# Four-axis SCARA robot arm for assembly cells

**Who needs it and why**
- Line builders who equip electronics and small-appliance factories. They buy in batches, bolt each arm to plates they already own, and service it with their own fitters.

**Performance**
- Reach 700 mm, payload 6 kg.
- Shoulder travel at least ±110°, elbow at least ±130°.
- Vertical stroke at least 180 mm, reaching down to the level of the mounting face.
- Speeds at least: shoulder 360°/s, elbow 600°/s, vertical 900 mm/s, tool rotation 1,500°/s.
- Repeatability at the tool ±0.03 mm in the horizontal plane.

**What it must fit**
- Mounting plate: four M8 bolts on a 150 mm square, and two 6 mm locating pins at the middles of two opposite sides.
- Existing tools clamp on a 20 mm h7 shaft end. Their own lines pass up through it, so it needs a clear bore of at least 12 mm.
- Services at the outer arm: 15 signal wires, two 6 mm and two 4 mm air lines.
- Separate control cabinet, 220 V, with drivers and stop circuit. Motors total 900 W.
- Headroom above the plate 900 mm. Mass at most 22 kg.

**Safety and service**
- ISO 10218-1, together with the cabinet.
- A full payload must not drop when the drives lose power. With the drives stopped, a person must be able to move the tool up or down by hand.
- Position known at switch-on, with no homing moves.
- Dry indoor halls, 5 to 40 °C.

**Volume and cost**
- 1,500 a year.
- Factory cost at most €4,000 without the cabinet.

---

**What 6 kg at 700 mm does to the joints**

The worst case is the arm stretched out with a full payload. The payload alone has 6 × 0.7² = 2.9 kg m² about the shoulder. I allow 9 kg for an outer arm with its drives, centred 0.53 m out, which adds 2.5, and 0.3 for the inner arm: 5.7 in all. The weights tilt the shoulder bearing with about 95 N m (41 from the payload, 47 from the outer arm, 7 from the inner).

I split the reach into 425 and 275 mm. Equal arms of 350 would work closer to the base, but the payload's inertia about the elbow would rise from 6 × 0.275² = 0.45 to 0.74 kg m², and the 900 W must serve four motors. The price is a dead zone of 232 mm radius round the shoulder when the elbow is folded to 150°.

Repeatability decides the reducers. One arcminute of backlash at 700 mm is 0.2 mm, so ordinary planetary gears lose. I take strain wave units, size 25 at the shoulder and 20 at the elbow, each with a crossed roller bearing that carries the tilting moment. With the ring as output, a 50:1 unit gives 51:1. A 100:1 unit at the elbow would need 600 × 101 / 6 = 10,100 rpm from a 6,500 rpm motor.

The shoulder's 400 W servo gives 1.27 × 51 × 0.74 = 48 N m continuously, and the reducer allows peaks of 127. That is 127 / 5.7 = 22 rad/s², or 0.28 s to reach 360°/s. The elbow's 200 W servo gives 24 N m, with peaks of 73.

The elbow motor stands on its own axis in the outer arm. Moving it to the base would save 0.9 × 0.425² = 0.16 kg m², under 3%, and add a long belt whose stretch the tool would see.

**A turning, sliding shaft in a narrow nose**

The tool shaft must slide, turn and stay hollow. A screw beside a guided column needs a second set of bearings, so I buy a ball screw spline: one 20 mm shaft with a 14 mm bore and two nuts. Its lead is 20 mm. With a 10 mm lead and the same pulleys, 900 mm/s would need 6,480 rpm from a 6,500 rpm motor, with nothing left for following the tool's rotation.

A 150 W servo turns the screw nut through a 50:60 belt. It gives 2π × 0.48 × 1.2 × 0.9 / 0.020 = 160 N, against 65 N of shaft and payload.

Rotation needs torque: a 6 kg tool of 150 mm diameter has 0.017 kg m², and reaching 1,500°/s in 0.1 s takes 4.4 N m. A second 150 W servo with 10:1 gives 4.3 continuously and 12 at peak. A third strain wave unit with a hollow middle would do it, but at a higher cost. One belt stage from an 18-tooth pulley would need 180 teeth, 172 mm across, in a nose about 108 wide. So two belts work in series, 18:60 and 14:42, with a middle shaft on two 6001 bearings. All three belts are tensioned by sliding units in slots.

Turning only the spline nut makes the shaft spiral, so the lift motor must follow the roll motor. It also means that the shaft stays up only while both nuts are held. Both motors therefore have brakes. The lift brake holds 2π × 0.48 × 1.2 / 0.020 = 181 N against 65. One button frees both.

**Passing over, and stopping**

The outer arm's frame runs above the inner arm, 11 mm clear, so the elbow can fold. The housing under the nose is cut back to 10 mm depth where the inner arm passes. That leaves 1 mm, against which tolerances and sag under load must be worked out before release.

The inner arm has a waist about 89 mm wide. At 132° of shoulder swing a straight flank would hit the cable gland on the base; the waist clears it by about 3 mm, and by about 1 with the stop's buffer squeezed flat.

Buffered M8 screws stop both joints just past their range. Peak torque puts 127 / 0.082 = 1,550 N on the shoulder's stop and 73 / 0.0585 = 1,250 N on the elbow's, where a dowel takes the block's shear.

**Leads past two joints**

Hollow reducers would need their motors off axis, with more belts and cost. I lead everything for the outer arm through one 34.5 mm conduit, from a gland 110 mm behind the shoulder to a swivel gland on the elbow axis, where folding the elbow only twists it. Slit rubber bushes grip the leads in both glands. Steel brackets carry the conduit's pull into the casting, past the plastic cover.

**Making 1,500 a year**

Base, inner arm and outer arm frame are gravity die cast in A356 and then milled. Milling the frame from solid would start from a block of over 9 kg. Casting asks for draft, rounded corners and open pockets; the base's sand core comes out through the open bottom, the rear window and the top opening. The inner arm's underside is faced with the shoulder seat and then locates it for the elbow seat, which keeps the axes parallel.

Cover, lower housing and access caps are moulded ABS, which also helps the mass. Panels and motor plates are laser-cut steel. Pulleys are turned from bar that already has its teeth. Adapters, pedestal and carrier are turned or milled 6061.

**Putting it together and opening it again**

Each strain wave unit is screwed to its adapter with its motor on the bench. The shoulder drive drops into the base from above. Ten M4 screws hold it, each carrying 127 / (10 × 0.051) = 250 N by friction; at 2.5 N m they clamp with about 3,100 N, good for 470 N at a friction of 0.15.

In the outer arm the order is elbow drive, spline nut, middle unit, roll motor, lift motor, and then screw nut and shaft together. Each belt goes on slack. Housing, brackets, panel and cover follow, and the finished outer arm is bolted to the inner one.

The encoders are absolute. A backup cell behind a small door in the rear panel keeps their count. If it is lost, a 4 mm gauge pin through reamed holes finds shoulder and elbow zero again.

**Against the brief**

- Reach: met, 425 + 275 = 700 mm. Payload: torques suffice; the 95 N m of tilt, with up to (450 − 65) × 0.7 = 270 more while the lift accelerates at its peak, is still to be confirmed against the bearing's rating, so to be tested; if it is too much, the lift's peak force must be cut.
- Travel: the joints give ±132° and ±150°, less at the shoulder once its stops are changed, where ±110° must remain; whether conduit and leads stand the bend and twist at both ends is to be tested.
- Stroke: met, 200 mm, from 150 above the mounting face to 50 below it.
- Speeds: met, at 420°/s, 720°/s, 1,100 mm/s and 2,000°/s. The fastest motor turns at 720 × 51 / 6 = 6,120 rpm.
- Repeatability: to be tested. One encoder count is under 0.001 mm at full reach, but the inner arm is open below and its twist must be measured.
- Plate, 14 mm bore, wires and air lines: met. Tool shaft: 20 mm, but its order doesn't name h7 yet and must.
- Supply: met, 220 V and 400 + 200 + 150 + 150 = 900 W.
- Headroom: to be tested. The conduit's crown is at about 755 mm with the shoulder at 30°. At 132° its ends come within 361 mm of each other, and a half-circle of the same conduit would rise to about 800.
- Mass: estimated at 18.5 kg, to be weighed.
- ISO 10218-1: not yet met at the shoulder's stops; the rest is to be assessed with the cabinet.
- No drop: met at rest, by the two brakes and as long as the belts hold; the run-on after a power cut at full speed is to be tested. Moving by hand: met while the cabinet's 24 V is on, but the tool must be supported before the button is pressed.
- Position at switch-on: met, while the cell lasts; its life has to be calculated from the encoders' backup current.
- Dry halls: the shaft has no bellows, which suits them; motor temperature at 40 °C is to be tested.
- Cost: not costed, so the €4,000 is open until parts and work are priced. Belts for roll, castings and stock servo frames serve it.

Two weak spots remain, and both are open. The stops are meant for peak torque and a slow overrun, though the strength of their screws and cast threads isn't shown yet and needs a sum. But a runaway at 420°/s carries ½ × 5.7 × 7.3² = 150 J, which the stop circuit must prevent. If it fails, the arm can strike someone beyond its range, so before release the shoulder's stops must be made strong enough to absorb that energy with the motor still pushing, and be tested at full payload, speed and reach. The room they need to yield must come out of the 22° of swing beyond the ±110° asked, because just past 132° the arm meets the cable gland. The model doesn't have this change yet: it still shows the buffered M8 screws at the shoulder, just past ±132°. The elbow's stop needs the same check for a runaway at 720°/s.

At 12 N m the roll output belt pulls 12 / 0.0334 = 360 N against 230 N of set tension in both spans together, and the roll input belt 12 / 3 / 0.0286 = 140 N against 80, so their slack sides go loose for moments. Before release the roll driver must be limited to less than 80 × 0.0286 × 3 = 6.9 N m, which still covers the 4.4, or both belts set tighter; the model still has the 12. Tooth jump is to be tested on both.

design.py (build123d, millimetres) builds the pieces and their assembly, and ends with product, the parts list, where each made piece names the folder of its shop programs. Part 1 of 4:

FILE: design.py
"""Four-axis SCARA robot, 700 mm reach, 6 kg payload."""

import functools
from math import asin, atan2, cos, degrees, hypot, pi, radians, sin, sqrt, tan

from build123d import *


def slope(angle):
    return tan(radians(angle))


def polar(radius, angle, centre=(0, 0)):
    return (centre[0] + radius * cos(radians(angle)), centre[1] + radius * sin(radians(angle)))


def bolt_circle(count, d, start=0, centre=(0, 0)):
    return [polar(d / 2, start + 360 * k / count, centre) for k in range(count)]


def both_sides(*points):
    return [(x, side * y) for x, y in points for side in (1, -1)]


def corners(dx, dy, centre=(0, 0)):
    return [(centre[0] + i * dx, centre[1] + j * dy) for i, j in ((1, 1), (-1, 1), (-1, -1), (1, -1))]


def belt_centres(length, pitch, large, small):
    """Distance of two pulleys that a stock belt of this length spans."""
    free = length - pitch * (large + small) / 2
    return (free + sqrt(free**2 - 2 * (pitch * (large - small) / pi) ** 2)) / 4


def tip_diameter(teeth, pitch):
    return round(teeth * pitch / pi - 2 * CORD_HEIGHT[pitch], 2)


# ---------------------------------------------------------------- axes
INNER_LENGTH, OUTER_LENGTH = 425, 275
SHOULDER_SWING, ELBOW_SWING, ROLL_SWING, STROKE = 132, 150, 360, 200
SHOULDER_POSE, ELBOW_POSE, LIFT_POSE, ROLL_POSE = 30, -45, 18, 0  # the lift counts down from its top
CENTRE = [(0, 0)]
QUILL_AT = (-OUTER_LENGTH, 0)

# ---------------------------------------------------------------- shop sizes
FIT = 0.04  # play of a pilot in its H7 bore
PRESS, LARGE_PRESS = 0.055, 0.08  # of the pulleys' flanges
EDGE = 0.4  # chamfer of turned edges
LEAD_IN = 0.5  # chamfer of milled seats
REAM_STOCK, REAM_RUN_ON, SEAT_PLAY = 0.2, 0.7, 0.2
CLEAR = {3: 3.4, 4: 4.5, 5: 5.5, 8: 9}
PITCH = {3: 0.5, 4: 0.7, 5: 0.8, 8: 1.25}
TAP_DRILL = {3: 2.5, 4: 3.3, 5: 4.2, 8: 6.8}
BLIND_THREAD = {4: 10, 8: 15}
ZERO_PIN, ZERO_DEPTH = 4, 7  # an axis stands at its zero when a gauge pin slides through both of its reamed holes
CLINCH_HOLE, SMALL_CLINCH_HOLE, STANDOFF_HOLE, JACK_HOLE = 5.4, 4.2, 4.2, 3.2
DRAFT, POCKET_DRAFT, CAST_FILLET, SMALL_FILLET = 1, 1.5, 3, 1.5
SHEET, BEND_RADIUS, PLATE = 2, 2, 4
SLACK, TAKE_UP, SLOT_PITCH = 8, 2, 20  # a sliding unit's travel to put its belt on and to tension it; the distance of its slots
WASHER, TOOTHED_WASHER, TERMINAL = (9, 4.3, 0.8), (8, 4.3, 0.5), (8, 4.3, 0.8)  # ISO 7089, DIN 6798 and DIN 46234, for M4
BARREL_END, BARREL_LEVEL, EARTH_STACK = 12, 2.3, TOOTHED_WASHER[2] + TERMINAL[2]

# ---------------------------------------------------------------- base
BASE_HEIGHT, BASE_RADIUS, BASE_FRONT, BASE_REAR = 166, 64, 61, 136
FOOT_WIDTH, FOOT_THICK = 170, 10
FOOT_HOLES = corners(75, 75, (30, 0))
FOOT_SPOT, FOOT_CLAMP = 18, 9  # spot faces for the bolts' washers
FOOT_PINS, FOOT_PIN = both_sides((30, 75)), (6, 6)  # blind H7 holes for the table's locating pins
BASE_WALL, BASE_DECK, BASE_BACK = 6, 10, 7
DISC_PILOT, DISC_DOWEL_AT, DISC_DOWEL, DISC_DOWEL_SEAT, DISC_SLOT = 90, (61, 0), (4, 10), 6, (5.5, 4.5)  # the dowel clocks the disc by a radial slot
FLOOR_RECESS, FLOOR_INSET, FLOOR_SHEET, FLOOR_LUG = 4.5, 3.5, 1.5, (16, 13)
FLOOR_SCREWS = both_sides(polar(53, 135), (121, 51))
EARTH_LUG = (122, 0)  # under the gland's hole, through which a driver reaches it
GLAND_AT, GLAND_THREAD, GLAND_PITCH, GLAND_BORE = (110, 0), 36, 1.5, 29
BASE_GLAND, ARM_GLAND, CONDUIT = (54, 44), (46, 39.5), 34.5  # diameter, height
# the harness as it lies in the arm's gland, alike on both sides so that one bush fits both its ends: diameter, distance from the middle, angle
HARNESS = {"elbow power": (5, 10.5, 340), "elbow encoder": (5, 10.5, 20), "lift power": (5, 3.7, 45), "lift encoder": (5, 3.7, 135), "roll power": (5, 3.7, 315), "roll encoder": (5, 3.7, 225),
           "user": (6, 10.5, 180), "air 1": (6, 10.5, 100), "air 2": (6, 10.5, 260), "air 3": (4, 10.5, 140), "air 4": (4, 10.5, 220), "brake": (3.2, 10.5, 60), "earth": (3.2, 10.5, 300)}
BUSH_SQUEEZE, BUSH_HEIGHT, BUSH_MIDDLE, BUSH_SLIT, BUSH_COLLAR, TIE = 0.8, 8, 6, 1.2, (33, 6), (1.2, 4.8)
STOP_D, STOP_BORE, STOP_HEAD, STOP_HEIGHT, STOP_EDGE = 16, 12.6, 13, 8, 1
SHOULDER_STOP, ELBOW_STOP = 82, 58.5  # from their axes
BASE_STOPS = both_sides(polar(SHOULDER_STOP, 180 - SHOULDER_SWING - 10.8))

# rear panel: x across the base, y up from the panel's middle
REAR_LEVEL, REAR_SIZE, REAR_WINDOW, REAR_THREAD = 86, (120, 152), (100, 126), 12
REAR_SCREWS = [(x, y) for x in (-55, 55) for y in (-69, 0, 69)]
SOCKET_AT, SOCKET_CUTOUT = (6, 8), (35, 66)  # heavy-duty connector, size 10B
SOCKET_SCREWS = corners(16, 41.5, SOCKET_AT)
REAR_FITTINGS = [(23, -53), (40, -53), (40, -36), (40, -19)]
REAR_DSUB, EARTH_AT = (-24, -53), (5, -56)
BATTERY_AT, HOLDER_FLANGE, HOLDER_DEPTH, CELL_DEPTH, CELL = (39.5, 26), 1.5, 15.5, 6.5, (14.3, 50.3)  # IEC 14505
DOOR_SIZE, DOOR_WINDOW, DOOR_NOTCH, BATTERY_SCREWS = (22, 75), (19, 56), (20, 17), corners(5, 33)
DOOR_SCREWS, HOLDER_SCREWS = BATTERY_SCREWS[::2], BATTERY_SCREWS[1::2]
FITTING_DEPTH, DSUB_DEPTH, SOCKET_DEPTH, BUTTON_DEPTH, LAMP_DEPTH, GLAND_DEPTH = 18.5, 10, 24, 20, 14, 10  # behind the panel's face
FITTING_THREAD, DSUB_CUTOUT, DSUB_SPAN = 12, (11.4, 28), 33.3  # D-sub shell size A, IEC 60807

# boards
BOARD, BOARD_CORNER, STANDOFF = 1.6, 2, 8
RELAY_AT, RELAY_SIZE, RELAY_HOLES = (-31.5, 5), (34, 90), corners(12.5, 40.5)
RELAY_PLUGS = {"controller": (0, 16), "J4": (-6, 4), "J3": (-6, -8), "J2": (-6, -20), "J1": (-6, -32), "battery": (-4, 39), "spare": (4, 39)}
BRAKE_BOARD_SIZE, BRAKE_BOARD_HOLES, BRAKE_BOARD_LEVEL = (50, 44), corners(20.5, 17.5), 75
BRAKE_PLUGS = {"supply": (-9.5, 17), "button": (2.5, 17), "lamp": (11.5, 17), "lift brake": (4, -17), "roll brake": (-5, -17)}
PLUG_HEIGHT, SIDE_PLUG = 8, (4.5, 2.5)  # upright plugs; a side plug's reach and middle height

# ---------------------------------------------------------------- shoulder and elbow drives
# strain wave units: ring diameter, its bolt circle and height, output diameter, its bolt circle, overall height, flexspline diameter, screw size, O-ring bores
SHOULDER_GEAR = dict(ring=110, ring_circle=102, ring_top=23, out=85, out_circle=77, top=35, flex=63, screw=4, seals=(91, 66))
ELBOW_GEAR = dict(ring=90, ring_circle=84, ring_top=20.5, out=70, out_circle=62, top=29, flex=51, screw=3, seals=(75, 53))
RING_SCREWS, OUTPUT_SCREWS, HAT, SEAL_CORD, SEAL_GROOVE, GEAR_RATIO = 12, 16, 3, 1.5, 1.15, 51
# servo frames: square, pilot, pilot height, bolt circle, flange, shaft, shaft length, rotor diameter, brake length, encoder length
FRAME_60 = dict(square=60, pilot=50, spigot=3, circle=70, flange=8, shaft=14, reach=30, rotor=30, brake=0, encoder=27)
FRAME_40 = dict(square=40, pilot=30, spigot=2.5, circle=46, flange=6, shaft=8, reach=25, rotor=20, brake=27, encoder=20)
SHOULDER_MOTOR, ELBOW_MOTOR, QUILL_MOTOR = 88, 68, 70  # case lengths
MOTOR_SOCKET, SOCKET_SIDE, SHAFT_FLAT, SHAFT_EDGE, BRAKE_DISC = (10, 11, 14), 6.5, 0.5, 0.8, (30, 3, 6)  # the disc's diameter, thickness and depth in its case
ADAPTER = 12  # from the motor's face to the reducer's
SHAFT_TIP, WAVE_WEB, WAVE_KEY = FRAME_60["reach"] - ADAPTER, 4, (5, 14)
MOTOR_THREAD, MOTOR_SEAL, SEAL_WIDTH = 9.2, 54, 2
DISC_D, DISC_HEIGHT, DISC_SEAT = 134, 9, 7.5
DISC_OUTSIDE = [(DISC_PILOT - FIT, DISC_SEAT - ADAPTER, 0), (DISC_D, 0, DISC_HEIGHT)]
DISC_INSIDE = [(FRAME_60["pilot"], DISC_SEAT - ADAPTER, DISC_SEAT), (SHOULDER_GEAR["ring"], DISC_SEAT, DISC_HEIGHT)]
UNIT_SCREWS = 2  # of the shoulder's ring screws end in the disc and keep the drive together; the others go on into the base
SHOULDER_ZERO = (-63.5, 0)  # through the disc's overhang, up into the inner arm
ADAPTER_D, ADAPTER_PILOT, ADAPTER_SPIGOT, ADAPTER_RECESS, ADAPTER_SCREWS, ADAPTER_NOTCH = 110, 94, 3.5, 4.5, bolt_circle(6, 102, 30), 5.6
ADAPTER_OUTSIDE = [(ADAPTER_PILOT - FIT, -ADAPTER_RECESS, ADAPTER_SPIGOT), (ADAPTER_D, ADAPTER_SPIGOT, ADAPTER)]
ADAPTER_INSIDE = [(ELBOW_GEAR["ring"], -ADAPTER_RECESS, 0), (FRAME_60["pilot"], 0, ADAPTER)]  # the recess centres hat and bearing ring on the motor
ELBOW_ZERO = (53, 21)  # through the inner arm's deck, up into the frame's tail

# ---------------------------------------------------------------- inner arm: z from its underside
ARM_LEVEL, ARM_HEIGHT, ARM_ROOT, ARM_TIP, ARM_EDGE = 176, 50, 60, 50, 3
ARM_TAPER, ARM_WAIST = 127, 44.5  # the flank clears the base's gland up to the shoulder's stop
ARM_WALL, ARM_DECK, ARM_RIB, ARM_WEB, ARM_BAYS, STOP_BOSS = 8, 8, 5, 9, 4, 17
ROOT_BORE, ROOT_BORE_TOP = 112, 26
ROOT_SEAT = BASE_HEIGHT + DISC_SEAT + SHOULDER_GEAR["top"] - ARM_LEVEL
TIP_SEAT, TIP_RECESS = 42.5, (91, 3)  # the recess takes the heads of the ring screws
CAP_D, CAP_DEPTH, CAP_WALL, CAP_SKIRT, CAP_PLAY, CAP_SPRUE, TIP_WELL = 88, 8.5, 2, 1, 0.15, 3, 82
CAP_FINGERS, CAP_FINGER, CAP_SLIT, CAP_BARB, CAP_CREST, CAP_BACK = 3, 5, 1.5, 0.35, 7, 35  # sprung fingers, whose barbs slope both ways
CAP_GROOVE, CAP_NOTCH, SHUT_OFF = (89.2, 2), (8, 3), 3  # the barbs snap into the groove; a blade in the notch prises the cap out
GREASE_POCKET, TIP_POCKET = 2, 46

# ---------------------------------------------------------------- outer arm: z from the pad under its frame
FRAME_LEVEL, FRAME_HEIGHT, RIM_BOTTOM, RIM_DRAFT, RIM_EDGE = 237, 55, 3, 3, 3
NOSE_AT, NOSE_RADIUS, WAIST_AT, TAIL_AT, FRAME_HALF = -280, 54, -127, -2, 66.5
PAD_INSET, PAD_END = 9, -36
BELT_BAY = (33, 18)  # radii at the ends of the floor's window for the roll input belt
RIM_INSET, FRAME_FLOOR, SEAT, ELBOW_SEAT, BOSS = 9, 7, 11, 14, 10
SEAT_SINK, SEAT_ROOM, NOSE_FILL, TAIL_FILL = 1.5, 0.7, -125, -64
ELBOW_FACE = ELBOW_SEAT - ADAPTER_SPIGOT
ELBOW_PILOT_FLOOR, ELBOW_HOLE = ELBOW_FACE - ADAPTER_RECESS - 0.5, ELBOW_GEAR["ring"] + 1
STOP_BLOCK, STOP_BLOCK_ANGLE, STOP_BLOCK_HEIGHT = (47, 63), 21, 10
STOP_BLOCK_SCREWS, STOP_BLOCK_SINK = both_sides(polar(56, 168)), (8, 5)
STOP_DOWEL_AT, STOP_DOWEL, STOP_DOWEL_SEAT = (-55, 0), (8, 20), 10.2  # takes the blow in shear
STOP_DOWEL_PRESS = 0.02  # the dowel hangs in the frame, so its hole is reamed this much under size
GUARD, GUARD_ANGLE = (45.8, 49.8), 14  # lug behind the elbow's ring
EARTH_BOSS = (-128, -50.5)
ACCESSORY_HOLES = both_sides(*[(x, 46) for x in (-218, -198, -178, -158)])

COVER_WALL, COVER_INSET, COVER_DRAFT, COVER_HEIGHT, COVER_EDGE, COVER_FOOT = 2.5, 7.5, 2.5, 150, 3, 3
BROW_AT, BROW_ANGLE, BROW_RADIUS = -120, 22, 50
SHOULDER_HALF, SHOULDER_ANGLE, SHOULDER_RADIUS = 38, 38, 30
FLUTES, FLUTE_RADIUS, FLUTE_DRAFT, FLUTE_EDGE = both_sides((-240.5, 48.5), (21, 50)), 10, 1.5, 5
COVER_SCREWS = both_sides((-240.5, 47.5), (20.5, 48.5))
TUBE_D, TUBE_TOP, TUBE_DRAFT, TUBE_BLEND = 50, 128, 0.5, 2
SKIRT_FOOT = 38  # the tube runs on inside, and keeps fingers from the belts
WINDOW_FROM, WINDOW_TO, WINDOW_HALF = -82, 26, 27
PANEL_SCREWS = both_sides((-88, 28), (34, 14))

PANEL_LEVEL = FRAME_HEIGHT + COVER_HEIGHT - COVER_WALL
PANEL_FROM, PANEL_TO, PANEL_HALF, PANEL_FLANGE = -95, 42, 34, 22
FITTINGS, DSUB_AT, BUTTON_AT, LAMP_AT = both_sides((-57, 13), (-37, 13)), (-75, 0), (-46, 0), (-62, 0)
BUTTON_THREAD, LAMP_THREAD = 10, 6
BRACKET_AT, BRACKET_TOP, BRACKET_FOOT, BRACKET_REACH, BRACKET_DROP = -44, 56, 32, 55.5, 5
BRACKET_FEET, BRACKET_EARS, BRACKET_EAR_DROP, BRACKET_HOLES = (9, 50), 18, 14, (5, 5.5)
BRACKET_WINDOW, EDGING = (36, 12, 113), 0.8  # for leads: length, width, level
BRACKET_SCREWS = corners(*BRACKET_FEET, (BRACKET_AT, 0))
PANEL_FLAT, BRACKET_HEIGHT = PANEL_HALF - SHEET - BEND_RADIUS, PANEL_LEVEL - FRAME_HEIGHT - BRACKET_DROP
BRACKET_EAR_HOLES = [(s * BRACKET_EARS, PANEL_LEVEL - FRAME_HEIGHT - BRACKET_EAR_DROP) for s in (1, -1)]

HOUSING_WALL, HOUSING_STEPS, HOUSING_NOSE, HOUSING_END, NUT_COVER_D, NUT_COVER_MOUTH = 2, (14, 25, 40), 33.5, -117, 57, 45
HOUSING_HALF, HOUSING_HIP, HOUSING_TAIL, HOUSING_CORNER, HOUSING_EDGE = 36.5, (-146, 33.5), 15, 12, 0.8
NOSE_RIB, NOSE_RIB_AT, GUSSET_RUN, EAR_BLEND, EAR_SWEEP = 8, -307.5, 6, 2, 30
REBATE_LEVEL, ELBOW_OVERRUN = 10, 3  # to pass over the inner arm up to the elbow's stop
KEEL_AT, KEEL_NOSE, KEEL_TAIL, KEEL_DRAFT = -202, 32, 13, 12
HOUSING_EARS, EAR_D = both_sides((-OUTER_LENGTH, 37.5), (-150, 33)), 13

# ---------------------------------------------------------------- quill and its drives
QUILL_D, QUILL_BORE, QUILL_LENGTH, QUILL_LEAD, QUILL_TOP_TIP = 20, 14, 399, 20, -87
QUILL_TIP = QUILL_TOP_TIP - LIFT_POSE
COLLAR_D, COLLAR_HEIGHT, COLLAR_FROM_TIP, COLLAR_SLIT, COLLAR_FLAT = 42, 10, 36, 1.5, 18
COLLAR_SCREW_AT, COLLAR_SEAT, COLLAR_SINK = 14.5, 5, 7.5
RING_WIRE, RING_FROM_END = 2, 2.5  # snap ring DIN 7993 above the upper collar, shut in by its recess
COLLAR_LEDGE = COLLAR_HEIGHT - RING_FROM_END - RING_WIRE / 2
COLLAR_OUTSIDE, COLLAR_INSIDE = [(COLLAR_D, 0, COLLAR_HEIGHT)], [(QUILL_D, 0, COLLAR_LEDGE), (QUILL_D + RING_WIRE + 0.2, COLLAR_LEDGE, COLLAR_HEIGHT)]

# ball screw spline 20 x 20, compact unit
NUT_D, NUT_RING, NUT_FLANGE, NUT_FLANGE_THICK, NUT_CIRCLE = 39, 48, 64, 6, 56
SPLINE_NUT, SPLINE_RING, SPLINE_CIRCLE, SPLINE_NECK = 59, 42, 30, 8.5
SCREW_NUT, SCREW_RING, SCREW_CIRCLE, SCREW_NECK = 45, 27, 31, 9
SPLINE_TOP, SCREW_BOTTOM = SEAT + NUT_FLANGE_THICK + SPLINE_NECK, 49.5
NUT_SCREWS = bolt_circle(6, NUT_CIRCLE)
BUFFER = (36, 22, 6)
PEDESTAL_PILOT, PEDESTAL_D, PEDESTAL_FLATS, PEDESTAL_FOOT, PEDESTAL_SPIGOT, PEDESTAL_GAP = 75, 90, 84, 6, 2, 62  # the gap in the spigot lets the lift belt out
PEDESTAL_SEAT = SCREW_BOTTOM + SCREW_NECK + NUT_FLANGE_THICK - FRAME_HEIGHT
PEDESTAL_TOP = PEDESTAL_SEAT + 10
PEDESTAL_OUTSIDE = [(PEDESTAL_PILOT - FIT, -PEDESTAL_SPIGOT, 0), (PEDESTAL_D, 0, PEDESTAL_FOOT), (74, PEDESTAL_FOOT, PEDESTAL_TOP)]
PEDESTAL_INSIDE = [(NUT_FLANGE + 2, -PEDESTAL_SPIGOT, PEDESTAL_SEAT), (NUT_RING, PEDESTAL_SEAT, PEDESTAL_TOP)]
PEDESTAL_SCREWS = both_sides(polar(41.5, 65), polar(41.5, 140))

# toothed belts 3GT and 5GT
CORD_HEIGHT, BELT_BACK = {3: 0.38, 5: 0.57}, {3: 1.3, 5: 1.7}
GROOVE = {3: (1.15, 0.87, 1.54, 0.3), 5: (1.97, 1.47, 2.57, 0.5)}  # the GT form: depth, and the radii of root, flank and tip
LIFT_TEETH, OUTPUT_TEETH, INPUT_TEETH = (60, 50), (42, 14), (60, 18)
LIFT_BELT, OUTPUT_BELT, INPUT_BELT = 531, 295, 231
LIFT_MOTOR_AT = (-OUTER_LENGTH + belt_centres(LIFT_BELT, 3, *LIFT_TEETH), 0)
MIDDLE_AT = (-OUTER_LENGTH + belt_centres(OUTPUT_BELT, 5, *OUTPUT_TEETH), 0)
ROLL_MOTOR_AT = (MIDDLE_AT[0] + belt_centres(INPUT_BELT, 3, *INPUT_TEETH), 0)
LIFT_LEVEL, OUTPUT_LEVEL, INPUT_LEVEL = 41, 22.5, -1  # undersides of the three rows of teeth
LIFT_FACE, OUTPUT_FACE, INPUT_FACE = 11, 17, 10
LIFT_WIDTH, OUTPUT_WIDTH, INPUT_WIDTH = 9, 15, 9
BELT_ROOM, BELT_ROOM_FLOOR = PEDESTAL_PILOT - 0.4, OUTPUT_LEVEL - 2  # the pedestal's bosses are milled clear of the roll output belt

# motor plates
ROLL_PLATE, ROLL_THICK, ROLL_SLOTS = (46, 86), 5, corners(SLOT_PITCH / 2, 35)
LIFT_PLATE, LIFT_SLOTS = (44, 111), corners(SLOT_PITCH / 2, 49.5)
PLATE_BORE = FRAME_40["pilot"] + 0.3

# pulleys as (diameter, from, to), z from the underside of their teeth
FLANGE, SMALL_FLANGE, LARGE_FLANGE, PULLEY_WEB, PULLEY_BORE = 1, (26, 14), (52, 42), 4, 22
SMALL_SEAT, LARGE_SEAT, OVER_TEETH = SMALL_FLANGE[1] + PRESS, LARGE_FLANGE[1] + LARGE_PRESS, 1  # the turning tool passes clear over the teeth
SPLINE_WEB, SCREW_WEB = SPLINE_TOP - OUTPUT_LEVEL, SCREW_BOTTOM - LIFT_LEVEL - PULLEY_WEB
SPLINE_PULLEY_OUTSIDE = [(tip_diameter(OUTPUT_TEETH[0], 5) + OVER_TEETH, 0, OUTPUT_FACE)]
SPLINE_PULLEY_INSIDE = [(NUT_D, 0, SPLINE_WEB), (PULLEY_BORE, SPLINE_WEB, SPLINE_WEB + PULLEY_WEB), (NUT_D + 1, SPLINE_WEB + PULLEY_WEB, OUTPUT_FACE)]
SCREW_PULLEY_OUTSIDE = [(tip_diameter(LIFT_TEETH[0], 3) + OVER_TEETH, 0, LIFT_FACE)]
SCREW_PULLEY_INSIDE = [(NUT_D + 1, 0, SCREW_WEB), (PULLEY_BORE, SCREW_WEB, SCREW_WEB + PULLEY_WEB), (NUT_D, SCREW_WEB + PULLEY_WEB, LIFT_FACE)]
# a motor's pulley has its teeth next to the motor's bearing, and the floor of its bore seats on the shaft's tip
LIFT_BORE_FLOOR, ROLL_BORE_FLOOR = FRAME_HEIGHT + PLATE - FRAME_40["reach"] - LIFT_LEVEL, SEAT + ROLL_THICK - FRAME_40["reach"] - INPUT_LEVEL
PULLEY_FLOOR, SET_SCREW_LEVEL, SET_SCREW_ANGLES, LIFT_HUB = 1.5, -4.5, (0, 90), 16
LIFT_PULLEY_OUTSIDE = [(LIFT_HUB, LIFT_BORE_FLOOR - PULLEY_FLOOR, -FLANGE), (LARGE_SEAT, -FLANGE, 0), (tip_diameter(LIFT_TEETH[1], 3) + OVER_TEETH, 0, LIFT_FACE), (LARGE_SEAT, LIFT_FACE, LIFT_FACE + FLANGE)]
ROLL_PULLEY_OUTSIDE = [(SMALL_SEAT, ROLL_BORE_FLOOR - PULLEY_FLOOR, 0), (tip_diameter(INPUT_TEETH[1], 3) + OVER_TEETH, 0, INPUT_FACE), (SMALL_SEAT, INPUT_FACE, INPUT_FACE + FLANGE)]

# middle shaft on two bearings 6001, one each side of its pinion
BEARING_BORE, BEARING_D, BEARING_WIDTH, BEARING_RING, BEARING_LEVELS, END_PLAY = 12, 28, 8, 17.1, (12.5, 42), 0.3
PINION_FROM, PINION_TO, BEARING_TOP = BEARING_LEVELS[0] + BEARING_WIDTH, BEARING_LEVELS[1], BEARING_LEVELS[1] + BEARING_WIDTH
MIDDLE_HUB, MIDDLE_HUB_FROM, MIDDLE_HUB_TO, MIDDLE_THREAD, END_WASHER = 20, -5.5, BEARING_LEVELS[0] - INPUT_LEVEL, 11, (18, 5.5, 3)
MIDDLE_END = INPUT_LEVEL + MIDDLE_HUB_FROM + 0.5 - OUTPUT_LEVEL
MIDDLE_SHAFT_OUTSIDE = [(BEARING_BORE, MIDDLE_END, PINION_FROM - OUTPUT_LEVEL), (SMALL_SEAT, PINION_FROM - OUTPUT_LEVEL, 0), (tip_diameter(OUTPUT_TEETH[1], 5) + OVER_TEETH, 0, OUTPUT_FACE),
                        (SMALL_SEAT, OUTPUT_FACE, PINION_TO - OUTPUT_LEVEL), (BEARING_BORE, PINION_TO - OUTPUT_LEVEL, BEARING_TOP - OUTPUT_LEVEL)]
MIDDLE_PULLEY_OUTSIDE = [(MIDDLE_HUB, MIDDLE_HUB_FROM, 0), (tip_diameter(INPUT_TEETH[0], 3) + OVER_TEETH, 0, INPUT_FACE), (MIDDLE_HUB, INPUT_FACE, MIDDLE_HUB_TO - 1), (15, MIDDLE_HUB_TO - 1, MIDDLE_HUB_TO)]
MIDDLE_PULLEY_INSIDE = [(BEARING_BORE, MIDDLE_HUB_FROM, MIDDLE_HUB_TO)]
MIDDLE_KEY, MIDDLE_KEY_LEVEL, MIDDLE_KEY_SEAT, MIDDLE_KEYWAY = (4, 16), 3.2, 3.5, 7.8  # DIN 6885
CLIP_GROOVE, CLIP_WIDTH, CLIP_THICK = 29.4, 1.3, 1.2  # DIN 472

# their carrier, a C whose back stands inside the output belt's loop; z from its underside
CARRIER_FOOT, CARRIER_THICK, CARRIER_SLOTS, CARRIER_HEIGHT = (40, 86), 6, corners(SLOT_PITCH / 2, 38), 43
CARRIER_D, CARRIER_BACK, CARRIER_BACK_RADIUS, CARRIER_THROAT, CARRIER_LEDGE = 36, -30, 7, -15.5, 24
CARRIER_GAP = (PINION_FROM - SEAT, PINION_TO - 0.5 - SEAT)
CARRIER_FLOOR, CARRIER_CLIP = BEARING_LEVELS[0] - SEAT, BEARING_TOP + END_PLAY - SEAT


# ================================================================ features that many pieces share
UP = (Align.CENTER, Align.CENTER, Align.MIN)


def shifted(points, centre):
    return [(x + centre[0], y + centre[1]) for x, y in points]


def rod(d, z0, z1, at=CENTRE, mode=Mode.ADD):
    with Locations(*[(x, y, min(z0, z1)) for x, y in at]):
        Cylinder(d / 2, abs(z1 - z0), align=UP, mode=mode)


def hole(d, z0, z1, at=CENTRE):
    rod(d, z0, z1, at, Mode.SUBTRACT)


def cone(d0, d1, z0, z1, at=CENTRE, mode=Mode.ADD):
    with Locations(*[(x, y, min(z0, z1)) for x, y in at]):
        Cone(*((d0 / 2, d1 / 2) if z0 < z1 else (d1 / 2, d0 / 2)), abs(z1 - z0), align=UP, mode=mode)


def block(length, width, z0, z1, at=CENTRE, mode=Mode.ADD):
    with Locations(*[(x, y, z0) for x, y in at]):
        Box(length, width, z1 - z0, align=UP, mode=mode)


def hexagon(flats, z0, z1, mode=Mode.ADD):
    prism(polygon(bolt_circle(6, flats / cos(radians(30)))), z0, z1, mode=mode)


def prism(outline, z0, z1, taper=0, mode=Mode.ADD):
    """Extrudes an outline from z0 to z1; a taper narrows it on the way."""
    solids = [extrude(face, abs(z1 - z0), taper=taper, mode=Mode.PRIVATE).solid() for face in outline.faces()]
    add([Pos(0, 0, z0) * (solid if solid.center().Z * (z1 - z0) > 0 else solid.mirror(Plane.XY)) for solid in solids], mode=mode)


def drilled_depth(size, thread):
    return thread + 2 * PITCH[size]


def blind_thread(size, mouth, way, at=CENTRE, thread=None):
    """A tapped hole from the level mouth, up (1) or down (-1), with its tap drill running on."""
    thread = thread or BLIND_THREAD[size]
    hole(size, mouth, mouth + way * thread, at)
    hole(TAP_DRILL[size], mouth, mouth + way * drilled_depth(size, thread), at)


def seat(d, mouth, floor, at=CENTRE):
    """A bored seat with a lead-in at its mouth."""
    hole(d, mouth, floor, at)
    cone(d + 2 * LEAD_IN, d, mouth, mouth + (LEAD_IN if floor > mouth else -LEAD_IN), at, Mode.SUBTRACT)


def reamed(d, mouth, floor, at=CENTRE, under=0):
    """A blind H7 hole, or one under size for a press fit, with its drill running on."""
    seat(d - under, mouth, floor, at)
    hole(d - REAM_STOCK, floor, floor + (REAM_RUN_ON if floor > mouth else -REAM_RUN_ON), at)


def rounded_rectangle(length, width, radius, at=CENTRE):
    with BuildSketch() as outline:
        with Locations(*at):
            RectangleRounded(length, width, radius)
    return outline.sketch


def slots(at, length=CLEAR[4] + SLACK + TAKE_UP, width=CLEAR[4], rotation=0):
    with BuildSketch() as outline:
        with Locations(*at):
            SlotOverall(length, width, rotation=rotation)
    return outline.sketch


def slot_screws(places, centre):
    """Where the screws stand in a sliding unit's slots once its belt is taut."""
    return shifted(places, (centre[0] - (SLACK - TAKE_UP) / 2, centre[1]))


def polygon(points, radius=0):
    with BuildSketch() as outline:
        with BuildLine():
            Polyline(*points, close=True)
        make_face()
        if radius:
            fillet(outline.vertices(), radius)
    return outline.sketch


def creases(part, low, high):
    """The sharp edges of a part whose steeper-facing neighbour looks up by between low and high (the z of its normal)."""
    beside = {}
    for face in part.faces():
        for edge in face.edges():
            beside.setdefault(edge, []).append(face)
    normals = {edge: [face.normal_at(edge @ 0.5) for face in faces] for edge, faces in beside.items() if len(faces) == 2}
    return [edge for edge, (a, b) in normals.items() if a.dot(b) < 0.999 and min(a.Z, b.Z) > -0.5 and low < max(a.Z, b.Z) <= high]


def free_form(part):
    """The part with its drafted round faces as free-form surfaces."""
    return Solid(Shell([face.transform_geometry(Matrix()) if face.geom_type == GeomType.CONE else face for face in part.faces()]))


def eased(outline, radius):
    """The outline as a round tool of this radius would leave it: its outer corners rounded."""
    return Sketch([Face(face.outer_wire().offset_2d(-radius).offset_2d(radius)) for face in outline.faces()])


def two_circles(x0, r0, x1, r1):
    """The outline round two circles on the x axis, x0 left of x1."""
    lean = 90 - degrees(asin((r0 - r1) / (x1 - x0)))
    with BuildSketch() as outline:
        with BuildLine():
            left = ThreePointArc(polar(r0, lean, (x0, 0)), (x0 - r0, 0), polar(r0, -lean, (x0, 0)))
            right = ThreePointArc(polar(r1, -lean, (x1, 0)), (x1 + r1, 0), polar(r1, lean, (x1, 0)))
            Line(left @ 1, right @ 0)
            Line(right @ 1, left @ 0)
        make_face()
    return outline.sketch


def sector(radii, middle, half_angle, edge):
    with BuildSketch() as outline:
        with BuildLine():
            inner, outer = [CenterArc((0, 0), r, middle - half_angle, 2 * half_angle) for r in radii]
            Line(inner @ 0, outer @ 0)
            Line(inner @ 1, outer @ 1)
        make_face()
        fillet(outline.vertices(), edge)
    return outline.sketch


def contour(steps, way=1):
    """(radius, z) along turned steps (diameter, from, to), their edges chamfered; way is 1 outside and -1 in a bore."""
    points = []
    for k, (d, z0, z1) in enumerate(steps):
        for z, j, inward in ((z0, k - 1, 1), (z1, k + 1, -1)):
            rise = way * (d - steps[j][0]) / 2 if 0 <= j < len(steps) else d
            edge = min(EDGE, (z1 - z0) / 5, rise / 5)
            corner = [(d / 2 - way * edge, z), (d / 2, z + inward * edge)] if rise > 0 else [(d / 2, z)]
            points += corner[::inward]
    return points


def spin(points, mode=Mode.ADD):
    """Revolves (radius, z) points about z."""
    revolve(Plane.XZ * polygon(points), Axis.Z, mode=mode)


def turned(outside, inside=()):
    bore = contour(inside, -1) if inside else [(0, outside[0][1]), (0, outside[-1][2])]
    spin(contour(outside) + bore[::-1])


@functools.cache
def toothed_outline(teeth, pitch):
    """A GT pulley's section: each groove has a round root and two flanks that are struck from the tip line; the teeth have rounded tips."""
    depth, root, flank, tip = GROOVE[pitch]
    rim, sunk, half = tip_diameter(teeth, pitch) / 2, depth - root, 180 / teeth
    aside = sqrt((flank - root) ** 2 - sunk**2)
    x, y = rim - sunk * flank / (flank - root), aside * root / (flank - root)
    with BuildSketch() as groove:
        with BuildLine():
            ThreePointArc((x, y), (rim - depth, 0), (x, -y))
            flanks = [RadiusArc((x, side * y), (rim, side * (flank - aside)), side * flank) for side in (1, -1)]
            Polyline(flanks[0] @ 1, (rim + 1, 0), flanks[1] @ 1)
        make_face()
    with BuildSketch() as one_pitch:
        with BuildLine():
            land = CenterArc((0, 0), rim, -half, 2 * half)
            Polyline(land @ 0, (0, 0), land @ 1)
        make_face()
        add(groove.sketch, mode=Mode.SUBTRACT)
        fillet([v for v in one_pitch.vertices() if hypot(v.X, v.Y) > rim - 0.01 and abs(v.Y) < flank - aside + 0.01], tip)
    arcs = [arc for arc in one_pitch.edges().filter_by(GeomType.CIRCLE) if arc.radius < rim - 1]
    mouth = max(degrees(atan2(v.Y, v.X)) for arc in arcs for v in arc.vertices())
    arcs.append(Edge.make_three_point_arc(*[polar(rim, angle) for angle in (mouth, half, 2 * half - mouth)]))
    return Face(Wire([arc.rotate(Axis.Z, (2 * k + 1) * half) for k in range(teeth) for arc in arcs]))


def pulley_body(teeth, pitch, outside, inside=()):
    """Turned from toothed bar."""
    turned(outside, inside)
    prism(toothed_outline(teeth, pitch), outside[0][1], outside[-1][2], mode=Mode.INTERSECT)


def cross_holes(d, level, length, angles):
    with Locations(*[Pos(0, 0, level) * Rot(0, 0, a) * Rot(0, 90, 0) for a in angles]):
        Cylinder(d / 2, length, align=UP, mode=Mode.SUBTRACT)


# ================================================================ base
def base_plan(inset=0, rear=BASE_REAR):
    """Round in front with a flat, square behind. The flat leans to both sides for the die."""
    radius = BASE_RADIUS - inset
    with BuildSketch() as plan:
        Circle(radius)
        Rectangle(rear, 2 * radius, align=(Align.MIN, Align.CENTER))
        add(foot_plan(inset, rear), mode=Mode.INTERSECT)
    return plan.sketch


def foot_plan(inset=0, rear=BASE_REAR):
    half, front = FOOT_WIDTH / 2, inset - BASE_FRONT
    lean = half * slope(DRAFT)
    return polygon([(front, 0), (front + lean, -half), (rear, -half), (rear, half), (front + lean, half)])


def floor_plan(play=0):
    return eased(base_plan(FLOOR_INSET + play, BASE_REAR - BASE_BACK + BASE_WALL - FLOOR_INSET - play), 10 - play)


def base_outside(stock=0):
    half, crown = FOOT_WIDTH / 2, FOOT_THICK + FOOT_WIDTH / 2 * slope(DRAFT)
    with BuildPart() as outside:
        extrude(Plane.YZ * polygon([(-half, -stock), (half, -stock), (half, FOOT_THICK), (0, crown), (-half, FOOT_THICK)]), 2 * BASE_REAR, both=True)
        prism(foot_plan(rear=BASE_REAR + stock), -stock, crown, mode=Mode.INTERSECT)
        prism(base_plan(rear=BASE_REAR + stock), -stock, BASE_HEIGHT + stock)
    return outside.part


def base_room(reach=0, stock=0):
    """What the sand core leaves free; reach is the length of its prints."""
    with BuildPart() as room:
        prism(eased(base_plan(BASE_WALL, BASE_REAR - BASE_BACK), 8), -reach, BASE_HEIGHT - BASE_DECK)
        fillet(room.faces().sort_by(Axis.Z)[-1].edges(), SMALL_FILLET)
        rod(FLOOR_LUG[0], FLOOR_RECESS - stock, FLOOR_LUG[1], [*FLOOR_SCREWS, EARTH_LUG], Mode.SUBTRACT)
        rod(DISC_PILOT - 2 * stock - 1, BASE_HEIGHT - BASE_DECK, BASE_HEIGHT + reach)
        extrude(Plane.YZ.offset(BASE_REAR - 2 * BASE_BACK) * rounded_rectangle(*REAR_WINDOW, 6, [(0, REAR_LEVEL)]), 2 * BASE_BACK + reach, dir=(1, 0, 0))
    return room.part


def make_base():
    with BuildPart() as base:
        add(base_outside())
        add(base_room(), mode=Mode.SUBTRACT)
        prism(floor_plan(), 0, FLOOR_RECESS, mode=Mode.SUBTRACT)
        hole(4, FLOOR_RECESS, FLOOR_LUG[1], [*FLOOR_SCREWS, EARTH_LUG])
        hole(CLEAR[8], 0, FOOT_CLAMP, FOOT_HOLES)
        hole(FOOT_SPOT, FOOT_CLAMP, 2 * FOOT_THICK, FOOT_HOLES)
        reamed(FOOT_PIN[0], 0, FOOT_PIN[1], FOOT_PINS)
        deck = BASE_HEIGHT - BASE_DECK
        seat(DISC_PILOT, BASE_HEIGHT, deck)
        hole(4, deck, BASE_HEIGHT, disc_screws())
        reamed(DISC_DOWEL[0], BASE_HEIGHT, BASE_HEIGHT - DISC_DOWEL_SEAT, [DISC_DOWEL_AT])
        hole(8, deck, BASE_HEIGHT, BASE_STOPS)
        hole(GLAND_THREAD, deck, BASE_HEIGHT, [GLAND_AT])
        with Locations(*[Pos(BASE_REAR, y, REAR_LEVEL + z) * Rot(0, -90, 0) for y, z in REAR_SCREWS]):
            Cylinder(2, REAR_THREAD, align=UP, mode=Mode.SUBTRACT)
    return base.part


def make_floor_plate():
    with BuildPart() as plate:
        prism(floor_plan(0.5), 0, FLOOR_SHEET)
        hole(CLEAR[4], 0, FLOOR_SHEET, FLOOR_SCREWS)
    return plate.part


def dsub_holes(at=(0, 0), angle=90):
    return bolt_circle(2, DSUB_SPAN, angle, at)


def make_rear_panel():
    with BuildPart() as panel:
        prism(rounded_rectangle(*REAR_SIZE, 3), 0, SHEET)
        prism(rounded_rectangle(*SOCKET_CUTOUT, 2, [SOCKET_AT]), 0, SHEET, mode=Mode.SUBTRACT)
        prism(rounded_rectangle(*DSUB_CUTOUT[::-1], 2, [REAR_DSUB]), 0, SHEET, mode=Mode.SUBTRACT)
        hole(CLEAR[4], 0, SHEET, REAR_SCREWS)
        hole(CLINCH_HOLE, 0, SHEET, [*SOCKET_SCREWS, EARTH_AT])
        hole(STANDOFF_HOLE, 0, SHEET, shifted(RELAY_HOLES, RELAY_AT))
        hole(FITTING_THREAD + 0.5, 0, SHEET, REAR_FITTINGS)
        prism(rounded_rectangle(*DOOR_WINDOW, 1, [BATTERY_AT]), 0, SHEET, mode=Mode.SUBTRACT)
        hole(SMALL_CLINCH_HOLE, 0, SHEET, shifted(BATTERY_SCREWS, BATTERY_AT))
        hole(JACK_HOLE, 0, SHEET, dsub_holes(REAR_DSUB, 0))
    return panel.part


def make_battery_door():
    """Two corners are cut away for the holder's own screws."""
    with BuildSketch() as plan:
        Rectangle(*DOOR_SIZE)
        with Locations(*corners(DOOR_SIZE[0] / 2, DOOR_SIZE[1] / 2)[1::2]):
            Rectangle(*DOOR_NOTCH, mode=Mode.SUBTRACT)
        fillet(plan.vertices(), 3)
    with BuildPart() as door:
        prism(plan.sketch, 0, SHEET)
        hole(CLEAR[3], 0, SHEET, DOOR_SCREWS)
    return door.part


def motor_screws(frame):
    return bolt_circle(4, frame["circle"], 45)


def ring_screws(gear):
    return bolt_circle(RING_SCREWS, gear["ring_circle"])


def unit_screws():
    return ring_screws(SHOULDER_GEAR)[RING_SCREWS // 4::RING_SCREWS // UNIT_SCREWS]


def disc_screws():
    return [at for at in ring_screws(SHOULDER_GEAR) if at not in unit_screws()]


def output_screws(gear, centre=(0, 0)):
    return bolt_circle(OUTPUT_SCREWS, gear["out_circle"], 0, centre)


def seal_groove(bore, z0, z1, at=(0, 0)):
    """For an O-ring of this bore: it is squeezed by 23% and fills 77%."""
    with BuildSketch(Plane.XY.offset(z0)) as groove:
        with Locations(at):
            Circle(bore / 2 - 0.1 + SEAL_WIDTH)
            Circle(bore / 2 - 0.1, mode=Mode.SUBTRACT)
    extrude(groove.sketch, z1 - z0, mode=Mode.SUBTRACT)


def disc_slot():
    return slots([DISC_DOWEL_AT], DISC_SLOT[0], DISC_DOWEL[0] + FIT)


def make_shoulder_disc():
    with BuildPart() as disc:
        turned(DISC_OUTSIDE, DISC_INSIDE)
        hole(4, 0, DISC_SEAT, unit_screws())
        hole(CLEAR[4], 0, DISC_SEAT, disc_screws())
        prism(disc_slot(), 0, DISC_SLOT[1], mode=Mode.SUBTRACT)
        seat(ZERO_PIN, 0, DISC_HEIGHT, [SHOULDER_ZERO])
        seal_groove(SHOULDER_GEAR["seals"][0], DISC_SEAT - SEAL_GROOVE, DISC_SEAT)
        blind_thread(4, DISC_SEAT - ADAPTER, 1, motor_screws(FRAME_60), MOTOR_THREAD)
        seal_groove(MOTOR_SEAL, DISC_SEAT - ADAPTER, DISC_SEAT - ADAPTER + SEAL_GROOVE)
    return disc.part


# ================================================================ inner arm
ELBOW_AT = (-INNER_LENGTH, 0)
SHOULDER_STOP_AT, ELBOW_STOP_AT = (-SHOULDER_STOP, 0), (ELBOW_STOP - INNER_LENGTH, 0)


def arm_plan(inset=0):
    root, waist, tip = ARM_ROOT - inset, ARM_WAIST - inset, ARM_TIP - inset
    root_lean, tip_lean = [degrees(asin(radius / hypot(run, waist)) - atan2(waist, run)) for radius, run in ((root, ARM_TAPER), (tip, INNER_LENGTH - ARM_TAPER))]
    with BuildSketch() as plan:
        with BuildLine():
            ThreePointArc(polar(root, -90 - root_lean), (root, 0), polar(root, 90 + root_lean))
            ThreePointArc(polar(tip, 90 - tip_lean, ELBOW_AT), (-INNER_LENGTH - tip, 0), polar(tip, tip_lean - 90, ELBOW_AT))
            for side in (1, -1):
                FilletPolyline(polar(root, side * (90 + root_lean)), (-ARM_TAPER, side * waist), polar(tip, side * (90 - tip_lean), ELBOW_AT), radius=200 + inset)
        make_face()
    return plan.sketch


def arm_bays():
    """The bays between the walls and the zigzag of ribs that runs from one stop's boss to the other's."""
    step = (ELBOW_STOP_AT[0] - SHOULDER_STOP_AT[0]) / ARM_BAYS
    nodes = [SHOULDER_STOP_AT, *[(SHOULDER_STOP_AT[0] + (k + 0.5) * step, (-1) ** k * ARM_WAIST) for k in range(ARM_BAYS)], ELBOW_STOP_AT]
    with BuildSketch() as bays:
        add(arm_plan(ARM_WALL))
        Circle(ARM_ROOT + 1, mode=Mode.SUBTRACT)
        with Locations(ELBOW_AT):
            Circle(ARM_TIP - 1, mode=Mode.SUBTRACT)
        for (x0, y0), (x1, y1) in zip(nodes, nodes[1:]):
            with Locations(((x0 + x1) / 2, (y0 + y1) / 2)):
                Rectangle(hypot(x1 - x0, y1 - y0), ARM_RIB, rotation=degrees(atan2(y1 - y0, x1 - x0)), mode=Mode.SUBTRACT)
        SlotCenterToCenter(2 * SHOULDER_STOP, STOP_BOSS, mode=Mode.SUBTRACT)
        with Locations(ELBOW_AT):
            SlotCenterToCenter(2 * ELBOW_STOP, STOP_BOSS, mode=Mode.SUBTRACT)
    return eased(bays.sketch, CAST_FILLET + 1.5)


def arm_pockets():
    with BuildPart() as pockets:
        prism(arm_bays(), 0, ARM_HEIGHT - ARM_DECK, POCKET_DRAFT)
        fillet([e for f in pockets.faces().group_by(Axis.Z)[-1] for e in f.edges()], CAST_FILLET)
    return pockets.part


def well(d, mouth, floor, at=CENTRE):
    """A cored round pocket, d across at its mouth."""
    cone(d, d - 2 * abs(floor - mouth) * slope(2 * DRAFT), mouth, floor, at, Mode.SUBTRACT)


@functools.cache
def inner_arm_casting(sole=0, stock=1.5):
    """The sole is stock for facing the underside."""
    with BuildPart() as arm:
        prism(arm_plan(), 0, ARM_HEIGHT, DRAFT)
        fillet(arm.faces().sort_by(Axis.Z)[0].edges() + arm.faces().sort_by(Axis.Z)[-1].edges(), ARM_EDGE)
        if sole:
            prism(arm_plan(ARM_EDGE + 0.1), 0, -sole, 2 * DRAFT)
            prism(arm_bays(), 0, -sole, mode=Mode.SUBTRACT)
            hole(ROOT_BORE - 2 * stock, 0, -sole)
            hole(TIP_WELL, 0, -sole, [ELBOW_AT])
        add(arm_pockets(), mode=Mode.SUBTRACT)
        # shoulder end: room for the reducer below the web, for the screws above it
        well(ROOT_BORE - 2 * stock, 0, ROOT_BORE_TOP - stock)
        well(SHOULDER_GEAR["out"] - 2 * stock, ROOT_BORE_TOP - stock, ROOT_SEAT - stock)
        well(SHOULDER_GEAR["flex"] - 1, ROOT_SEAT - stock, ROOT_SEAT + GREASE_POCKET)
        well(CAP_D - 2 * stock, ARM_HEIGHT, ROOT_SEAT + ARM_WEB + stock)
        well(SHOULDER_GEAR["flex"] - 1, ROOT_SEAT + ARM_WEB + stock, ROOT_SEAT + ARM_WEB - 1)
        # elbow end: the same, upside down
        well(ELBOW_GEAR["out"] - 2 * stock, ARM_HEIGHT, TIP_SEAT + stock, [ELBOW_AT])
        well(TIP_POCKET, TIP_SEAT + stock, TIP_SEAT - GREASE_POCKET, [ELBOW_AT])
        well(TIP_WELL, 0, TIP_SEAT - ARM_WEB - stock, [ELBOW_AT])
        well(ELBOW_GEAR["flex"] - 1, TIP_SEAT - ARM_WEB - stock, TIP_SEAT - ARM_WEB + 1, [ELBOW_AT])
    return arm.part


TIP_SPOT, ELBOW_ZERO_AT = ELBOW_GEAR["out_circle"] + 12, shifted([ELBOW_ZERO], ELBOW_AT)


def make_inner_arm():
    with BuildPart() as arm:
        add(inner_arm_casting())
        seat(ROOT_BORE, 0, ROOT_BORE_TOP)
        seat(SHOULDER_GEAR["out"], ROOT_BORE_TOP, ROOT_SEAT)
        seat(CAP_D, ARM_HEIGHT, ARM_HEIGHT - CAP_DEPTH)
        hole(CAP_GROOVE[0], ARM_HEIGHT - CAP_DEPTH, ARM_HEIGHT - CAP_DEPTH + CAP_GROOVE[1])
        hole(CLEAR[4], ROOT_SEAT, ROOT_SEAT + ARM_WEB, output_screws(SHOULDER_GEAR))
        hole(TIP_RECESS[0], ARM_HEIGHT - TIP_RECESS[1], ARM_HEIGHT, [ELBOW_AT])
        seat(ELBOW_GEAR["out"], ARM_HEIGHT - TIP_RECESS[1], TIP_SEAT, [ELBOW_AT])
        seal_groove(ELBOW_GEAR["seals"][1], TIP_SEAT - SEAL_GROOVE, TIP_SEAT, ELBOW_AT)
        hole(TIP_SPOT, 0, TIP_SEAT - ARM_WEB, [ELBOW_AT])
        seat(CAP_D, 0, CAP_DEPTH, [ELBOW_AT])
        hole(CAP_GROOVE[0], CAP_DEPTH, CAP_DEPTH - CAP_GROOVE[1], [ELBOW_AT])
        hole(CLEAR[3], TIP_SEAT - ARM_WEB, TIP_SEAT, output_screws(ELBOW_GEAR, ELBOW_AT))
        blind_thread(8, 0, 1, [SHOULDER_STOP_AT])
        blind_thread(8, ARM_HEIGHT, -1, [ELBOW_STOP_AT])
        reamed(ZERO_PIN, 0, ZERO_DEPTH, [SHOULDER_ZERO])
        seat(ZERO_PIN, ARM_HEIGHT, ARM_HEIGHT - ARM_DECK, ELBOW_ZERO_AT)
    return arm.part


CAP_RIM = CAP_D / 2 - CAP_PLAY


def cap_slits(reach):
    """A slit each side of each finger, out to this radius at the barbs' crest; it narrows toward the disc."""
    lean = slope(SHUT_OFF)
    width = CAP_SLIT + 2 * (CAP_DEPTH - CAP_WALL) * lean
    with BuildSketch() as plan:
        with PolarLocations(CAP_RIM, CAP_FINGERS):
            with GridLocations(0, CAP_FINGER + width, 1, 2):
                Rectangle(8, width)
    with BuildPart() as slits:
        prism(plan.sketch, -CAP_DEPTH, -CAP_WALL, SHUT_OFF)
        cone(2 * (reach + (CAP_DEPTH - CAP_CREST) * lean), 2 * (reach - (CAP_CREST - CAP_WALL) * lean), -CAP_DEPTH, -CAP_WALL, mode=Mode.INTERSECT)
    return slits.part


def cap_notch():
    d, depth = CAP_NOTCH
    with BuildPart() as notch:
        cone(d, d - 2 * depth * slope(SHUT_OFF), 0, -depth, [(-CAP_D / 2 - 1, 0)])
    return notch.part

def make_access_cap():
    crest, lean = CAP_D / 2 + CAP_BARB, slope(DRAFT)
    inside, tip, back = CAP_RIM - CAP_SKIRT, CAP_RIM - 0.1, CAP_CREST - (crest - CAP_RIM) / slope(CAP_BACK)
    with BuildPart() as barb:
        spin([(inside + 0.3, -back), (CAP_RIM - 0.05, -back), (crest, -CAP_CREST), (tip, -CAP_DEPTH), (inside + 0.3, -CAP_DEPTH)])
        block(CAP_D, CAP_FINGER + CAP_SLIT, -CAP_DEPTH, 0, [(CAP_D / 2, 0)], Mode.INTERSECT)
    with BuildPart() as cap:
        spin([(0, 0), (CAP_RIM - CAP_CREST * lean, 0), (CAP_RIM, -CAP_CREST), (tip, -CAP_DEPTH), (inside + 0.03, -CAP_DEPTH), (inside - 0.08, -CAP_WALL - 0.5), (inside - 0.6, -CAP_WALL), (0, -CAP_WALL)])
        with PolarLocations(0, CAP_FINGERS):
            add(barb.part)
        add([cap_slits(crest + 1), cap_notch()], mode=Mode.SUBTRACT)
        cone(CAP_SPRUE + 0.4, CAP_SPRUE, -CAP_WALL, -CAP_DEPTH)  # the sprue's stump, inside
    return cap.part


def make_stop_sleeve():
    with BuildPart() as sleeve:
        rod(STOP_D, 0, STOP_HEIGHT)
        chamfer(sleeve.edges().sort_by(Axis.Z)[-1], STOP_EDGE)
        hole(STOP_BORE, 0, STOP_HEIGHT)
    return sleeve.part


# ================================================================ outer arm
def frame_plan(inset=0):
    """A round nose that sweeps into straight sides, and a round tail."""
    gap, run = FRAME_HALF - NOSE_RADIUS, WAIST_AT - NOSE_AT
    sweep = (run**2 / gap + FRAME_HALF + NOSE_RADIUS) / 2
    lean = degrees(asin(run / (sweep - NOSE_RADIUS)))
    half, nose = FRAME_HALF - inset, NOSE_RADIUS - inset
    with BuildSketch() as plan:
        with BuildLine():
            ThreePointArc(polar(nose, 90 + lean, (NOSE_AT, 0)), (NOSE_AT - nose, 0), polar(nose, -90 - lean, (NOSE_AT, 0)))
            ThreePointArc((TAIL_AT, -half), (TAIL_AT + half, 0), (TAIL_AT, half))
            for side in (1, -1):
                Line((TAIL_AT, side * half), (WAIST_AT, side * half))
                TangentArc((WAIST_AT, side * half), polar(nose, side * (90 + lean), (NOSE_AT, 0)), tangent=(-1, 0))
        make_face()
    return plan.sketch


CARRIER_SCREWS, ROLL_PLATE_SCREWS, LIFT_PLATE_SCREWS = slot_screws(CARRIER_SLOTS, MIDDLE_AT), slot_screws(ROLL_SLOTS, ROLL_MOTOR_AT), slot_screws(LIFT_SLOTS, LIFT_MOTOR_AT)  # all outside the belts
FRAME_BOSSES = COVER_SCREWS + shifted(PEDESTAL_SCREWS, QUILL_AT) + LIFT_PLATE_SCREWS + BRACKET_SCREWS + [EARTH_BOSS]
FLOOR_THREADS = shifted(NUT_SCREWS, QUILL_AT) + CARRIER_SCREWS + ROLL_PLATE_SCREWS + ADAPTER_SCREWS
UNDER_THREADS = HOUSING_EARS + STOP_BLOCK_SCREWS + ACCESSORY_HOLES


def frame_room_plan():
    """The inside of the rim, with each boss tied to the wall."""
    with BuildSketch() as room:
        add(frame_plan(RIM_INSET))
        for x, y in FRAME_BOSSES:
            outward = degrees(atan2(y, x - min(max(x, NOSE_AT), TAIL_AT)))
            with Locations(polar(BOSS, outward, (x, y))):
                SlotCenterToCenter(2 * BOSS, BOSS, rotation=outward, mode=Mode.SUBTRACT)
    return eased(room.sketch, CAST_FILLET)


def adapter_plan(play=0):
    """The elbow adapter's flange, notched for the cover's rear bosses."""
    with BuildSketch() as plan:
        Circle(ADAPTER_D / 2 + play)
        with Locations(*COVER_SCREWS[2:]):
            Circle(ADAPTER_NOTCH - play, mode=Mode.SUBTRACT)
    return eased(plan.sketch, 7 + play)


def pad_plan():
    with BuildSketch() as pad:
        add(frame_plan(PAD_INSET))
        with Locations((PAD_END, 0)):
            Rectangle(4 * FRAME_HALF, 4 * FRAME_HALF, align=(Align.MIN, Align.CENTER), mode=Mode.SUBTRACT)
        Circle(ELBOW_GEAR["ring"] / 2 + 1, mode=Mode.SUBTRACT)
    return eased(pad.sketch, 4)


def frame_floor_plan():
    """What is raised on the floor: the nose with the roll drive's bed, and the tail."""
    with BuildSketch() as raised:
        with Locations((NOSE_FILL - 120, 0), (TAIL_FILL + 120, 0)):
            Rectangle(240, 2 * FRAME_HALF)
    return raised.faces().sort_by(Axis.X)


def bed_plan():
    """The milled bed on which bearing carrier and roll motor plate slide."""
    half, front = CARRIER_FOOT[1] / 2 + SEAT_ROOM, MIDDLE_AT[0] - SLACK - 2
    side = [(front + CARRIER_BACK - 3, 10), (front - CARRIER_FOOT[0] / 2, half), (NOSE_FILL + 8, half)]
    return polygon(side + [(x, -y) for x, y in side[::-1]], 7.5)


def belt_bay(play=0):
    return two_circles(MIDDLE_AT[0] - SLACK / 2, BELT_BAY[0] + play, ROLL_MOTOR_AT[0], BELT_BAY[1] + play)


@functools.cache
def frame_casting(stock=0, bore_stock=1.5):
    top = FRAME_HEIGHT + stock
    land = (FRAME_HEIGHT - RIM_BOTTOM) * slope(RIM_DRAFT) + RIM_EDGE * slope(45 - RIM_DRAFT / 2)
    nose, tail = frame_floor_plan()
    with BuildPart() as room:
        prism(frame_room_plan(), FRAME_HEIGHT, FRAME_FLOOR, POCKET_DRAFT)
        fillet(room.faces().sort_by(Axis.Z)[0].edges(), SMALL_FILLET)
        if stock:
            prism(frame_room_plan(), FRAME_HEIGHT, top)
        prism(nose, FRAME_FLOOR, SEAT + SEAT_SINK, 10, Mode.SUBTRACT)
        prism(tail, FRAME_FLOOR, ELBOW_SEAT + SEAT_SINK, 10, Mode.SUBTRACT)
    with BuildPart() as frame:
        prism(frame_plan(), RIM_BOTTOM, FRAME_HEIGHT, RIM_DRAFT)
        fillet(frame.faces().sort_by(Axis.Z)[-1].edges(), RIM_EDGE)
        if stock:
            prism(frame_plan(land + 0.05), FRAME_HEIGHT, top, RIM_DRAFT)
        add(room.part, mode=Mode.SUBTRACT)
        prism(pad_plan(), RIM_BOTTOM, -stock, RIM_DRAFT)
        for mouth in (-stock, SEAT + SEAT_SINK):
            prism(belt_bay(abs(mouth - RIM_BOTTOM) * slope(RIM_DRAFT)), mouth, RIM_BOTTOM, RIM_DRAFT, Mode.SUBTRACT)
        prism(sector(GUARD, 0, GUARD_ANGLE, 1), RIM_BOTTOM, -STOP_BLOCK_HEIGHT, POCKET_DRAFT)
        for d, at in ((ELBOW_HOLE, (0, 0)), (NUT_RING, QUILL_AT)):
            cored = d - 2 * bore_stock - 2
            cone(cored, cored + 1.2, RIM_BOTTOM, ELBOW_SEAT + SEAT_SINK, [at], Mode.SUBTRACT)
            cone(cored, cored + 0.6, RIM_BOTTOM, -stock - 1, [at], Mode.SUBTRACT)
    return frame.part


def make_outer_arm_frame():
    with BuildPart() as frame:
        add(frame_casting())
        prism(adapter_plan(SEAT_ROOM), ELBOW_SEAT, FRAME_HEIGHT, mode=Mode.SUBTRACT)
        seat(ADAPTER_PILOT, ELBOW_SEAT, ELBOW_PILOT_FLOOR)
        hole(ELBOW_HOLE, 0, ELBOW_PILOT_FLOOR)
        hole(NUT_FLANGE + 2, SEAT, SEAT + SEAT_SINK, [QUILL_AT])
        seat(NUT_RING, SEAT, 0, [QUILL_AT])
        seat(PEDESTAL_PILOT, FRAME_HEIGHT, FRAME_HEIGHT - PEDESTAL_SPIGOT - 1, [QUILL_AT])
        hole(BELT_ROOM, BELT_ROOM_FLOOR, FRAME_HEIGHT, [QUILL_AT])
        prism(bed_plan(), SEAT, SEAT + SEAT_SINK, mode=Mode.SUBTRACT)
        reamed(STOP_DOWEL[0], 0, STOP_DOWEL_SEAT, [STOP_DOWEL_AT], STOP_DOWEL_PRESS)
        reamed(ZERO_PIN, RIM_BOTTOM, RIM_BOTTOM + ZERO_DEPTH, [ELBOW_ZERO])
        blind_thread(4, FRAME_HEIGHT, -1, FRAME_BOSSES)
        hole(4, 0, ELBOW_SEAT + SEAT_SINK, FLOOR_THREADS + UNDER_THREADS)
    return frame.part


def make_elbow_adapter():
    with BuildPart() as adapter:
        turned(ADAPTER_OUTSIDE, ADAPTER_INSIDE)
        prism(adapter_plan(), -ADAPTER_RECESS, ADAPTER, mode=Mode.INTERSECT)
        seal_groove(ELBOW_GEAR["seals"][0], 0, SEAL_GROOVE)
        hole(3, 0, ADAPTER, ring_screws(ELBOW_GEAR))
        hole(CLEAR[4], 0, ADAPTER, ADAPTER_SCREWS)
        blind_thread(4, ADAPTER, -1, motor_screws(FRAME_60), MOTOR_THREAD)
        seal_groove(MOTOR_SEAL, ADAPTER - SEAL_GROOVE, ADAPTER)
    return adapter.part


def elbow_stop_plan():
    return sector(STOP_BLOCK, 180, STOP_BLOCK_ANGLE, 1.5)
